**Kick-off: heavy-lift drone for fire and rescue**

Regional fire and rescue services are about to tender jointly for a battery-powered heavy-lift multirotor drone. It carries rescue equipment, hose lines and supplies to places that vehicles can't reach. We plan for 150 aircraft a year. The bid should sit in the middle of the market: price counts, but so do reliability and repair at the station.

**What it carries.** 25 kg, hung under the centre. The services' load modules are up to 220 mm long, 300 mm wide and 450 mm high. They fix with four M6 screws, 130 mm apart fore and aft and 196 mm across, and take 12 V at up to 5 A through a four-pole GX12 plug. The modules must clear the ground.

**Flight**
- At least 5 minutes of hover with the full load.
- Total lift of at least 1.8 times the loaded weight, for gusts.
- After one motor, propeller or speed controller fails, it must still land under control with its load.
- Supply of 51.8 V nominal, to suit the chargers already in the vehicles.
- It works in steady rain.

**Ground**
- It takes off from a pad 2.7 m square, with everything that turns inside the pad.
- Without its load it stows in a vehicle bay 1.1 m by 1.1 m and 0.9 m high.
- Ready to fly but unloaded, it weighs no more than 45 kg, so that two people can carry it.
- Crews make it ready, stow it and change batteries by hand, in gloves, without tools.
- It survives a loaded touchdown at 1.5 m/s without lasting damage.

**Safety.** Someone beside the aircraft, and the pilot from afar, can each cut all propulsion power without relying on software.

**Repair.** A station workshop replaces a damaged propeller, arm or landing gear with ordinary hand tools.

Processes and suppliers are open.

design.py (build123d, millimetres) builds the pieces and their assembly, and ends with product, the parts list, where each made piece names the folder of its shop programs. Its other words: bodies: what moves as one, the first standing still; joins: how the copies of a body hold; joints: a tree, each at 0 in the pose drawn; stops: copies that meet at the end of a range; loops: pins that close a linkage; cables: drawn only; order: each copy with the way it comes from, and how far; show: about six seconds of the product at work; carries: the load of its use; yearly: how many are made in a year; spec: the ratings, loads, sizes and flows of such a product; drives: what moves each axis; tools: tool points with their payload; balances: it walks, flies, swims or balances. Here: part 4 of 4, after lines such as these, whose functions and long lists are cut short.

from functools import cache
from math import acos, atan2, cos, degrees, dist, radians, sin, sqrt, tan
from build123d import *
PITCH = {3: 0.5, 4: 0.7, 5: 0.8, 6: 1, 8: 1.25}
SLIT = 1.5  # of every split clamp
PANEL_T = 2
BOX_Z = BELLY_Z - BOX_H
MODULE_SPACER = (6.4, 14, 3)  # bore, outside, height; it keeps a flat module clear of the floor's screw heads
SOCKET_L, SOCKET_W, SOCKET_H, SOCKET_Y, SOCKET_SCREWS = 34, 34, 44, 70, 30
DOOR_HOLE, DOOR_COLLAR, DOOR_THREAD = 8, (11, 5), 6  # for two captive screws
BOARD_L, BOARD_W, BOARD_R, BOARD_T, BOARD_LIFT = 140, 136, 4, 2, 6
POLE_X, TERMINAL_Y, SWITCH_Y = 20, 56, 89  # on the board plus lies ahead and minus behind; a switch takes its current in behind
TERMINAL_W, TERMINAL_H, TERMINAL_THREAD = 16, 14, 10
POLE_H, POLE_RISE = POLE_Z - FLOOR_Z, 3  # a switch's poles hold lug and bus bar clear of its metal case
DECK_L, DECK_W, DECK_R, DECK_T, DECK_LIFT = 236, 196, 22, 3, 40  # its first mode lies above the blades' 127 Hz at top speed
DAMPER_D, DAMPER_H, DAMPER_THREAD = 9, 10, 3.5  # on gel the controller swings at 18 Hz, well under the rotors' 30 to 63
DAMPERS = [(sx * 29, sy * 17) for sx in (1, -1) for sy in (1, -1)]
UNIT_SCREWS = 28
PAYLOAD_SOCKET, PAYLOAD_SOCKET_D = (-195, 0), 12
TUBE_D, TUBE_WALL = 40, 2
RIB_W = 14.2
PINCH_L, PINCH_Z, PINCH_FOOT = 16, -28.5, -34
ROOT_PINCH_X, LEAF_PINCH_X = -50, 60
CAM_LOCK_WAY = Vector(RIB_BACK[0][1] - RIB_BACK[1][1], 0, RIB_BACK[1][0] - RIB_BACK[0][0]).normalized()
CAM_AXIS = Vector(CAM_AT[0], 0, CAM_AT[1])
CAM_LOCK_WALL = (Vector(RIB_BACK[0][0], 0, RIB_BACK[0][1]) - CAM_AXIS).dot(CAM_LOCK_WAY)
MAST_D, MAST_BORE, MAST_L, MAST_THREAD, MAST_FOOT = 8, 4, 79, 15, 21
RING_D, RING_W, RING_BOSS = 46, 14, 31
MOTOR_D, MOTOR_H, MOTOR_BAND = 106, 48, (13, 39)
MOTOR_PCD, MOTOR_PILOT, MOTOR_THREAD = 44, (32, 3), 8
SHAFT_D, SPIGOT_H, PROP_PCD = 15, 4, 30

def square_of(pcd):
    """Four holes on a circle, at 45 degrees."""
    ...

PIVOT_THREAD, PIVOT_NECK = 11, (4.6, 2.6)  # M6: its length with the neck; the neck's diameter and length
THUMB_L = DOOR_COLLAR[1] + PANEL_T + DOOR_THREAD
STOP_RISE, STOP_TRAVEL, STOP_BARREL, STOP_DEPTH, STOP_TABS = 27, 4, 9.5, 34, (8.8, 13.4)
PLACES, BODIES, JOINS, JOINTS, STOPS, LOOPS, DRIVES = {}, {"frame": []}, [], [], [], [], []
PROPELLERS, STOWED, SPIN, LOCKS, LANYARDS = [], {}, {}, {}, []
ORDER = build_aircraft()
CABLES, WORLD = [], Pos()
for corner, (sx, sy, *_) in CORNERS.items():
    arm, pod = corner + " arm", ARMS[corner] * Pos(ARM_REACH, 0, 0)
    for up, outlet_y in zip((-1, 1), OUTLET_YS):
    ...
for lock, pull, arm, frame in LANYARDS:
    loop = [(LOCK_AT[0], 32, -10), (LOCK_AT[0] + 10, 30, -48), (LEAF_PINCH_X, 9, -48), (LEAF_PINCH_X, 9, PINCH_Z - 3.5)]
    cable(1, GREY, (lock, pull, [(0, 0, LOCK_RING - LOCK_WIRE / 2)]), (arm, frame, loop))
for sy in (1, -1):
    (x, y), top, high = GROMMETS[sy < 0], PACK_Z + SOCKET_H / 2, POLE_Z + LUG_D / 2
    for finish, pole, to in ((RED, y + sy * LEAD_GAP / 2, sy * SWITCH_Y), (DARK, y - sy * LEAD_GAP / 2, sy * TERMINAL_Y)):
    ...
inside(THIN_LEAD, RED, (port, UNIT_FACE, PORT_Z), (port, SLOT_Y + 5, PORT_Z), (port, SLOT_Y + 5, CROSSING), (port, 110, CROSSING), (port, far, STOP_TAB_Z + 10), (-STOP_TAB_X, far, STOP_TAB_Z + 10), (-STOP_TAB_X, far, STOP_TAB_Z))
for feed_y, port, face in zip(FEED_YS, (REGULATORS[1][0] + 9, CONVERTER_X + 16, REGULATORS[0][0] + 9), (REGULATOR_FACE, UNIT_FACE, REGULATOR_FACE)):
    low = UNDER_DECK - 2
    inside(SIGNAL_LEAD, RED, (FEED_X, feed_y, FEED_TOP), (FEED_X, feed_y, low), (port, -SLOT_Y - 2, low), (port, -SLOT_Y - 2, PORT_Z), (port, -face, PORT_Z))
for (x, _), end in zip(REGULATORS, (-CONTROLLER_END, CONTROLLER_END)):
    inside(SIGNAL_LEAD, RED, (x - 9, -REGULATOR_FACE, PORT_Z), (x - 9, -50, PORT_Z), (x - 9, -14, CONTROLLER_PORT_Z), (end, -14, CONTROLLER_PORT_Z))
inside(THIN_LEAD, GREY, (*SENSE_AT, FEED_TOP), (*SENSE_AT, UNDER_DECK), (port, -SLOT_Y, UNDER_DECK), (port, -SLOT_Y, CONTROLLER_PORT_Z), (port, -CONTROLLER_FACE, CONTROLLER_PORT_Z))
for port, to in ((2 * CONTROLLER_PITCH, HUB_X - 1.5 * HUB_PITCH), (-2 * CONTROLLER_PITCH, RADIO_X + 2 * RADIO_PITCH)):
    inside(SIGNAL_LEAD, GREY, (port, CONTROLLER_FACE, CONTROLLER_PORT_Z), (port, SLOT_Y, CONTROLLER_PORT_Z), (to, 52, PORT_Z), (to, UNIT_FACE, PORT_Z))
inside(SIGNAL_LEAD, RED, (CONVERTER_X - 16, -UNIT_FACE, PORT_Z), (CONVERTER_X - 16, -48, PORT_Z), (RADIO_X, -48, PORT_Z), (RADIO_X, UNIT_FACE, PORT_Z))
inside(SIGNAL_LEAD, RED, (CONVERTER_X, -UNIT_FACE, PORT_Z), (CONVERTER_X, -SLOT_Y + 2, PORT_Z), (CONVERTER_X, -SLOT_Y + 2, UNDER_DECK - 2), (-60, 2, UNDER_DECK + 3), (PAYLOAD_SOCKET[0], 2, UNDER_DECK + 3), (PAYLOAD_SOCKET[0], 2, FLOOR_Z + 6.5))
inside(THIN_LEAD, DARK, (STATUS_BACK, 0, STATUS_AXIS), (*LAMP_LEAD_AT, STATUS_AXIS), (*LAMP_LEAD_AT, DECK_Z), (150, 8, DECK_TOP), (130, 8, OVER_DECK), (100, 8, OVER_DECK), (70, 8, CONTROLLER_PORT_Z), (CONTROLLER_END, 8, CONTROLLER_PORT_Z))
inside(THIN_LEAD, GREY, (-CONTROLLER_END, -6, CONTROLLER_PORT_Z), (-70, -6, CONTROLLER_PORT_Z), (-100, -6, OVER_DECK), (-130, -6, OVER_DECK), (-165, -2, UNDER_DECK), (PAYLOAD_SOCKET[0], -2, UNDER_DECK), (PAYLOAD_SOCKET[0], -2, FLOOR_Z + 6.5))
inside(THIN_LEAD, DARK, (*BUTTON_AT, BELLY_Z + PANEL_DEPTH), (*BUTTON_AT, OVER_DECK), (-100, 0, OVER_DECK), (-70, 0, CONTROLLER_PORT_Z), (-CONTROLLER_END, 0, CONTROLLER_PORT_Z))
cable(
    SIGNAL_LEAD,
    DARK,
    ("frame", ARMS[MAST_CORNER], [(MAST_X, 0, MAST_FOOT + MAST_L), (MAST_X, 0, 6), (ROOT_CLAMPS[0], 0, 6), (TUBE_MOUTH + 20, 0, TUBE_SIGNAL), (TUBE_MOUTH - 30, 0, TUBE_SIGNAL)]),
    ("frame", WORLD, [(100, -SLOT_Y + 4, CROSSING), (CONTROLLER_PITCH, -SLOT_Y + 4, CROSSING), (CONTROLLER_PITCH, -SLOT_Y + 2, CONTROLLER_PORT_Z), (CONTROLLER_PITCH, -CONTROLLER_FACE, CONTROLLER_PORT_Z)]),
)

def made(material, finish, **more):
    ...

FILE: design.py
def thread(male, d, start, end, pitch=None):
    return {"male": male, "d": d, "pitch": pitch or PITCH[d], "from": list(start), "to": list(end)}


def tapped(d, points, z0, z1):
    return [thread(False, d, (x, y, z0), (x, y, z1)) for x, y in points]


def bought(name, material, finish, grams, **more):
    return {"bought": name, "material": material, "finish": finish, "grams": grams, **more}


AL6061, AL7075, LAMINATE, BLACK, CARBON = "aluminium 6061-T6", "aluminium 7075-T6", "phenolic laminate", "black anodised", "#2b2b2e plastic"
PIN_STEEL, NICKEL = "alloy steel 42CrMo4", "nickel"  # as sold, about 30 HRC
HARD, TIN = "hard anodised", "tin"
MADE = {
    "Lower plate": made(AL7075, BLACK),
    "Upper plate": made(AL7075, BLACK),
    "Side wall": made(LAMINATE, "#4a4648 plastic"),
    "End wall": made(LAMINATE, "#4a4648 plastic"),
    "Post": made(AL6061, BLACK),
    "Root clamp": made(AL6061, BLACK),
    "Root cap": made(AL6061, BLACK),
    "Canopy": made("ASA", "#f0301e plastic"),
    "Canopy gasket": made("foam", "black foam"),
    "Well floor": made("ASA", CARBON),
    "Lamp bracket": made("aluminium 5052-H32", BLACK),
    "Deck": made(AL7075, BLACK),
    "Distribution board": made("FR4", "green plastic"),
    "Bus bar": made("copper", TIN),
    "Box side": made(LAMINATE, CARBON),
    "Box end": made(AL7075, BLACK),
    "Box door": made(AL7075, BLACK),
    "Box floor": made(AL7075, BLACK),
    "Pack divider": made(LAMINATE, CARBON),
    "Box post": made(AL6061, BLACK),
    "Payload rail": made(AL6061, BLACK),
    "Pack pad": made(LAMINATE, CARBON),
    "Door pad": made("foam", "black foam"),
    "Inner tube": made(AL7075, BLACK),
    "Mast tube": made(AL7075, BLACK),
    "Outer tube": made(AL7075, BLACK),
    "Tube insert": made(AL6061, "aluminium"),
    "Tube grommet": made("rubber EPDM", "black rubber"),
    "Hinge root": made(AL7075, BLACK, threads=[thread(False, 4, *(CAM_AXIS + CAM_LOCK_WAY * r for r in (CAM_LOCK_WALL, 2))), thread(False, 4, *((ROOT_PINCH_X, -y, PINCH_Z) for y in (SLIT / 2, RIB_W / 2)))]),
    "Hinge leaf": made(AL7075, BLACK),
    "Hinge pin": made(PIN_STEEL, NICKEL),
    "Latch pin": made(PIN_STEEL, NICKEL),
    "Latch lever": made(AL7075, BLACK),
    "Latch link": made(AL7075, BLACK),
    "Mast clamp": made(AL6061, BLACK, threads=[thread(False, MAST_D, (0, -RING_BOSS, 0), (0, -TUBE_D / 2, 0), 1)]),
    "Mast": made(AL7075, BLACK, threads=[thread(True, MAST_D, (0, 0, z), (0, 0, z + MAST_THREAD), 1) for z in (0, MAST_L - MAST_THREAD)]),
    "Pod cheek": made(AL6061, BLACK),
    "Motor seat": made(AL6061, BLACK),
    "Pod cap": made("ASA", "black plastic"),
    "Lead grommet": made("rubber EPDM", "black rubber"),
    "Controller saddle": made(AL6061, BLACK),
    "Hub": made(AL7075, BLACK),
    "Hub plate": made(AL7075, BLACK),
    "Blade CCW": made("PPS-GF40", "#55545f plastic"),
    "Blade CW": made("PPS-GF40", "#55545f plastic"),
    "Blade bush": made(AL7075, HARD),
    "Leg": made(AL7075, BLACK),
    "Skid": made(AL7075, BLACK),
    "Rung": made(AL6061, BLACK),
    "Brace": made(AL6061, BLACK),
    "Skid tee": made(AL6061, BLACK),
    "Rung tee": made(AL6061, BLACK),
    "Brace tee": made(AL6061, BLACK),
    "Leg socket": made(AL6061, BLACK),
    "Leg collar": made(AL6061, BLACK),
    "Foot": made("rubber EPDM", "black rubber"),
}

MOTOR = "brushless outrunner motor 9618, 100 KV, 14S, 48 A continuous, 95 A peak, 36 slots, 42 poles, sealed 6902 bearings"
PACK_SOCKET = "floating blind-mate blade socket with 25 mm2 leads, 2 poles and CAN, 60 V, 250 A continuous, 500 A for 10 s"
STOP_BUTTON = "emergency stop button 16 mm, 30 mm head, twist release, 2 NC"
LOCK_PIN = "detent pin 5 x 22.5 with ring, stainless, 12 kN double shear"
THUMB_SCREW = "captive knurled panel screw M5 in its press-in collar, for an 8 mm hole"
UNIT_THREADS = tapped(3, [(UNIT_SCREWS / 2, 0), (-UNIT_SCREWS / 2, 0)], 0, 6)
BOUGHT = {
    "Motor base": bought(MOTOR, "aluminium 7075", BLACK, 120, threads=tapped(4, square_of(MOTOR_PCD), 0, MOTOR_THREAD)),
    "Motor stator": bought(MOTOR, "copper on silicon steel", "copper", 430),
    "Motor bearing outer": bought(MOTOR, "bearing steel", "steel", 11),
    "Motor bearing inner": bought(MOTOR, "bearing steel", "steel", 6),
    "Motor wave washer": bought(MOTOR, "spring steel", "steel", 0.5),
    "Motor shaft": bought(MOTOR, "steel", "steel", 52),
    "Motor band": bought(MOTOR, "steel with NdFeB magnets", "#e6e6ea paint", 210),
    "Motor bell": bought(MOTOR, "aluminium 7075", BLACK, 80, threads=tapped(4, square_of(PROP_PCD), MOTOR_H, MOTOR_BAND[1])),
    "Speed controller": bought("sensorless brushless speed controller, potted, 14S 60 V, 80 A continuous, 150 A peak, PWM and CAN, lamp output", "aluminium", BLACK, 220),
    "Phase plug": bought("bullet plug 5.5 mm in its sleeve, 120 A", "brass and PA", "black plastic", 3),
    "Lamp": bought("navigation lamp bar, LED, 12 V 0.5 W", "PC", "white plastic", 3),
    "Pack": bought("lithium battery pack 14S 51.8 V 14 Ah, 20 C, 30 C for 10 s, with protection board, fuse, thermistor, CAN and handle", "lithium cells in a plastic case", "dark grey plastic", 4400),
    "Pack socket": bought(PACK_SOCKET, "PA66", "black plastic", 45, threads=[thread(False, 3, (-SOCKET_L, 0, s * SOCKET_SCREWS / 2), (8 - SOCKET_L, 0, s * SOCKET_SCREWS / 2)) for s in (1, -1)]),
    "Pack contact": bought(PACK_SOCKET, "copper", "copper", 14),
    "Main switch": bought("solid-state main switch 60 V, 200 A continuous, 450 A for 10 s, with raised insulated poles, precharge, stop input, current sensor and CAN", "aluminium and copper", BLACK, 150, threads=UNIT_THREADS + tapped(6, [(POLE_X, 0), (-POLE_X, 0)], POLE_H, POLE_H - TERMINAL_THREAD)),
    "Cable lug": bought("crimp cable lug 25 mm2, M6", "tinned copper", TIN, 11),
    "Board terminal": bought("press-fit board terminal 16 x 16, 36 pins, tapped M6, 350 A continuous", "tinned brass", TIN, 28, threads=tapped(6, [(0, 0)], TERMINAL_H, TERMINAL_H - TERMINAL_THREAD)),
    "Board socket": bought("XT90PW board connector, 45 A continuous, 90 A for a minute", "PA and brass", "yellow plastic", 9),
    "Lead plug": bought("XT90 cable plug, 45 A continuous, 90 A for a minute", "PA and brass", "yellow plastic", 9),
    "Feed plug": bought("JST VH board connector with its latching plug, 2 poles, 250 V 10 A", "PA", "white plastic", 1.5),
    "Flight controller": bought("flight controller with three inertial units and barometer, eight PWM outputs, two CAN buses, two 5 V inputs, 4 W", "aluminium", BLACK, 95, threads=tapped(3, DAMPERS, 0, 6)),
    "Radio": bought("control and video radio module 2.4 GHz with a two-pole stop relay, 12 V 6 W", "aluminium", BLACK, 110, threads=UNIT_THREADS),
    "Bus hub": bought("CAN bus hub module, 8 ports, 5 V", "ABS", "black plastic", 45, threads=UNIT_THREADS),
    "Payload converter": bought("DC-DC converter module 60 V to 12 V, two protected outputs of 2 A and 5 A", "aluminium", BLACK, 70, threads=UNIT_THREADS),
    "Regulator": bought("DC-DC regulator module 60 V to 5 V 5 A", "aluminium", BLACK, 35, threads=UNIT_THREADS),
    "Damper": bought("silicone gel buffer mount 9 x 10 M3, 0.3 N/mm, stud and tapped hole", "silicone and steel", "grey rubber", 2, threads=[thread(True, 3, (0, 0, DAMPER_H), (0, 0, DAMPER_H + 5)), *tapped(3, [(0, 0)], 0, DAMPER_THREAD)]),
    "Satellite receiver": bought("RTK satellite receiver with compass, CAN, 5 V", "ASA", "white plastic", 40, threads=[thread(False, MAST_D, (0, 0, -8), (0, 0, 0), 1)]),
    "Aerial": bought("rod aerial 2.4 GHz with bulkhead stud", "TPE and brass", "black rubber", 14, threads=[thread(True, 6, (0, 0, 0), (0, 0, 9))]),
    "Aerial nut": {"bought": "ISO4035 M6"},
    "Mast nut": {"bought": "ISO4035 M8x1"},
    "Payload socket": bought("GX12 panel socket, 4 female contacts, 5 A", "nickel brass", "nickel", 6, threads=[thread(True, PAYLOAD_SOCKET_D, (0, 0, 0), (0, 0, -9.5), 1)]),
    "Payload socket nut": bought("panel nut M12 x 1", "nickel brass", "nickel", 1, threads=[thread(False, PAYLOAD_SOCKET_D, (0, 0, 0), (0, 0, 2), 1)]),
    "Arming button": bought("sealed push button with a 16 mm barrel, momentary, 3 A", "stainless steel 304", "stainless steel", 16, threads=[thread(True, 16, (0, 0, 0), (0, 0, -15), 1)]),
    "Stop button": bought(STOP_BUTTON, "PA6", "black plastic", 5, threads=[thread(True, 16, (0, 0, -0.5), (0, 0, -STOP_BARREL), 1)]),
    "Stop head": bought(STOP_BUTTON, "PA6", "red plastic", 6),
    "Stop nut": bought(STOP_BUTTON, "PA6", "grey plastic", 1.5, threads=[thread(False, 16, (0, 0, -PANEL_T), (0, 0, -PANEL_T - 4), 1)]),
    "Stop contacts": bought(STOP_BUTTON, "PA6", "grey plastic", 5),
    "Status lamp": bought("status lamp with a 16 mm barrel, three-colour LED, 5 V 0.3 W", "PC and nickel brass", "white plastic", 10, threads=[thread(True, 16, (0, 0, 0), (0, 0, -15), 1)]),
    "Panel nut": bought("panel nut M16 x 1", "nickel brass", "nickel", 2.4, threads=[thread(False, 16, (0, 0, 0), (0, 0, 3), 1)]),
    "Grommet": bought("push-in rubber grommet with a lip, hole 30, bore 24, 3 mm panel", "rubber", "black rubber", 3, flexible=True),
    "Lamp grommet": bought("push-in rubber grommet with a lip, hole 8, bore 2.5, 3 mm panel", "rubber", "black rubber", 0.6, flexible=True),
    "Key plug": bought("push-in blind rubber grommet with a lip, hole 8, 3 mm panel", "rubber", "black rubber", 0.6, flexible=True),
    "Mast bush": bought("flanged nylon cable bush for a 5 mm hole, bore 3.4", "PA66", "white plastic", 0.1),
    "Canopy washer": bought("plastic washer M4, 4.3 x 12 x 1, wide, nylon", "PA66", "black plastic", 0.1),
    "Deck spacer": bought("aluminium round spacer M4 x 40, threaded, outside 8", "aluminium", "plain aluminium", 4.3, threads=tapped(4, [(0, 0)], 0, DECK_LIFT)),
    "Well spacer": bought("aluminium round spacer M4 x 20, threaded, outside 8", "aluminium", "plain aluminium", 2.2, threads=tapped(4, [(0, 0)], 0, 20)),
    "Board spacer": bought("aluminium round spacer M3 x 6, threaded, outside 6", "aluminium", "plain aluminium", 0.4, threads=tapped(3, [(0, 0)], 0, BOARD_LIFT)),
    "Module spacer": bought("aluminium round spacer for M6, plain bore 6.4, outside 14, height 3", "aluminium", "plain aluminium", 1),
    "Hinge bush": bought("wrapped composite bush 8 x 10 x 10", "mild steel strip with sintered bronze and PTFE lining", "tin-plated steel", 2.1),
    "E-clip": {"bought": "DIN6799 6"},
    "Link pin": bought("coiled spring pin ISO 8750 5 x 14, stainless", "stainless steel 420", "stainless steel", 1.2),
    "Knee pin": bought("coiled spring pin ISO 8750 5 x 22, stainless", "stainless steel 420", "stainless steel", 1.9),
    "Lock pin": bought(LOCK_PIN, "stainless steel 304", "stainless steel", 5.9),
    "Lock ring": bought(LOCK_PIN, "stainless steel 304", "stainless steel", 0.9),
    "Set screw": {"bought": "ISO4026 M4x5"},
    "Root screw": {"bought": "ISO7380 M4x10", "material": "alloy steel 10.9", "finish": "zinc flake steel"},
    "Arm rivet": bought("blind rivet 4 x 12, dome, aluminium, grip 6.5 to 8.5", "aluminium AlMg3.5", "aluminium", 0.9, set=True),
    "Gear rivet": bought("blind rivet 4 x 10, dome, aluminium, grip 4.5 to 6.5", "aluminium AlMg3.5", "aluminium", 0.7, set=True),
    "Pivot screw": bought("hexagon-head shoulder screw 8 x 30, M6, 12.9, zinc flake ISO 10683", "alloy steel 12.9", "zinc flake steel", 18, threads=[thread(True, 6, (0, 0, -PIVOT_NECK[1]), (0, 0, -PIVOT_THREAD))]),
    "Blade washer": bought("plastic washer M8, 8.4 x 16 x 1.6, nylon", "PA66", "white plastic", 0.3),
    "Blade shim": bought("shim washer 8.2 x 18 x 0.5, stainless", "stainless steel 304", "stainless steel", 0.8),
    "Disc spring": bought("disc spring DIN 2093 B, 16 x 8.2 x 0.6, 410 N", "spring steel 51CrV4", "zinc steel", 0.7, flexible=True),
    "Washer M6": {"bought": "ISO7089 M6"},
    "Thumb screw": bought(THUMB_SCREW, "stainless steel 303", "stainless steel", 9, threads=[thread(True, 5, (0, 0, -DOOR_COLLAR[1]), (0, 0, -THUMB_L))]),
    "Thumb screw collar": bought(THUMB_SCREW, "stainless steel 303", "stainless steel", 3),
}
STANDARDS = {"Cap screw": "ISO4762", "Button screw": "ISO7380", "Lock nut": "ISO10511"}
FASTENERS = {piece: {"bought": piece.replace(kind, norm), "finish": "stainless steel"} for piece in PLACES for kind, norm in STANDARDS.items() if piece.startswith(kind)}

ALL_STOWED = {joint: angle for angles in STOWED.values() for joint, angle in angles.items()}
TOGGLES = {joint["name"]: joint["range"][1] for joint in JOINTS if joint["name"].endswith("toggle")}
ROTOR_TURNS = 8 * 360

product = {
    "name": "Coaxial eight-rotor lifting drone",
    "yearly": 150,
    "pieces": {**{piece: {"folder": piece.lower().replace(" ", "_"), **entry} for piece, entry in MADE.items()}, **BOUGHT, **FASTENERS},
    "bodies": BODIES,
    "joins": JOINS,
    "joints": JOINTS,
    "stops": STOPS,
    "loops": LOOPS,
    "drives": DRIVES,
    "tools": [{"on": "Payload rail-1", "at": [0, 0, BOX_Z - MODULE_SPACER[2]], "payload_kg": 25}],
    "balances": True,  # it flies
    "carries": [{"on": ["Payload rail-1", "Payload rail-2"], "newtons": 250}],
    "cables": CABLES,
    "order": ORDER,
    "show": [
        {"move": {rotor: turn * ROTOR_TURNS for rotor, turn in SPIN.items()}, "seconds": 3, "steady": True},
        {"move": {joint: angle + SPIN.get(joint, 0) * ROTOR_TURNS for joint, angle in ALL_STOWED.items()}, "seconds": 1},
        {"move": LOCKS, "seconds": 0.3},
        {"move": TOGGLES, "seconds": 1.5},
        {"move": dict.fromkeys(TOGGLES, 0), "seconds": 1.2},
        {"move": dict.fromkeys(LOCKS, 0), "seconds": 0.3},
    ],
    "spec": {
        "grams": 34300,
        "volts": 51.8,
        "loads": [{"on": f"Motor seat-{k}", "newtons": 170, "way": [0, 0, 1]} for k in (1, 2)],  # full thrust of a rotor in a pair
    },
}
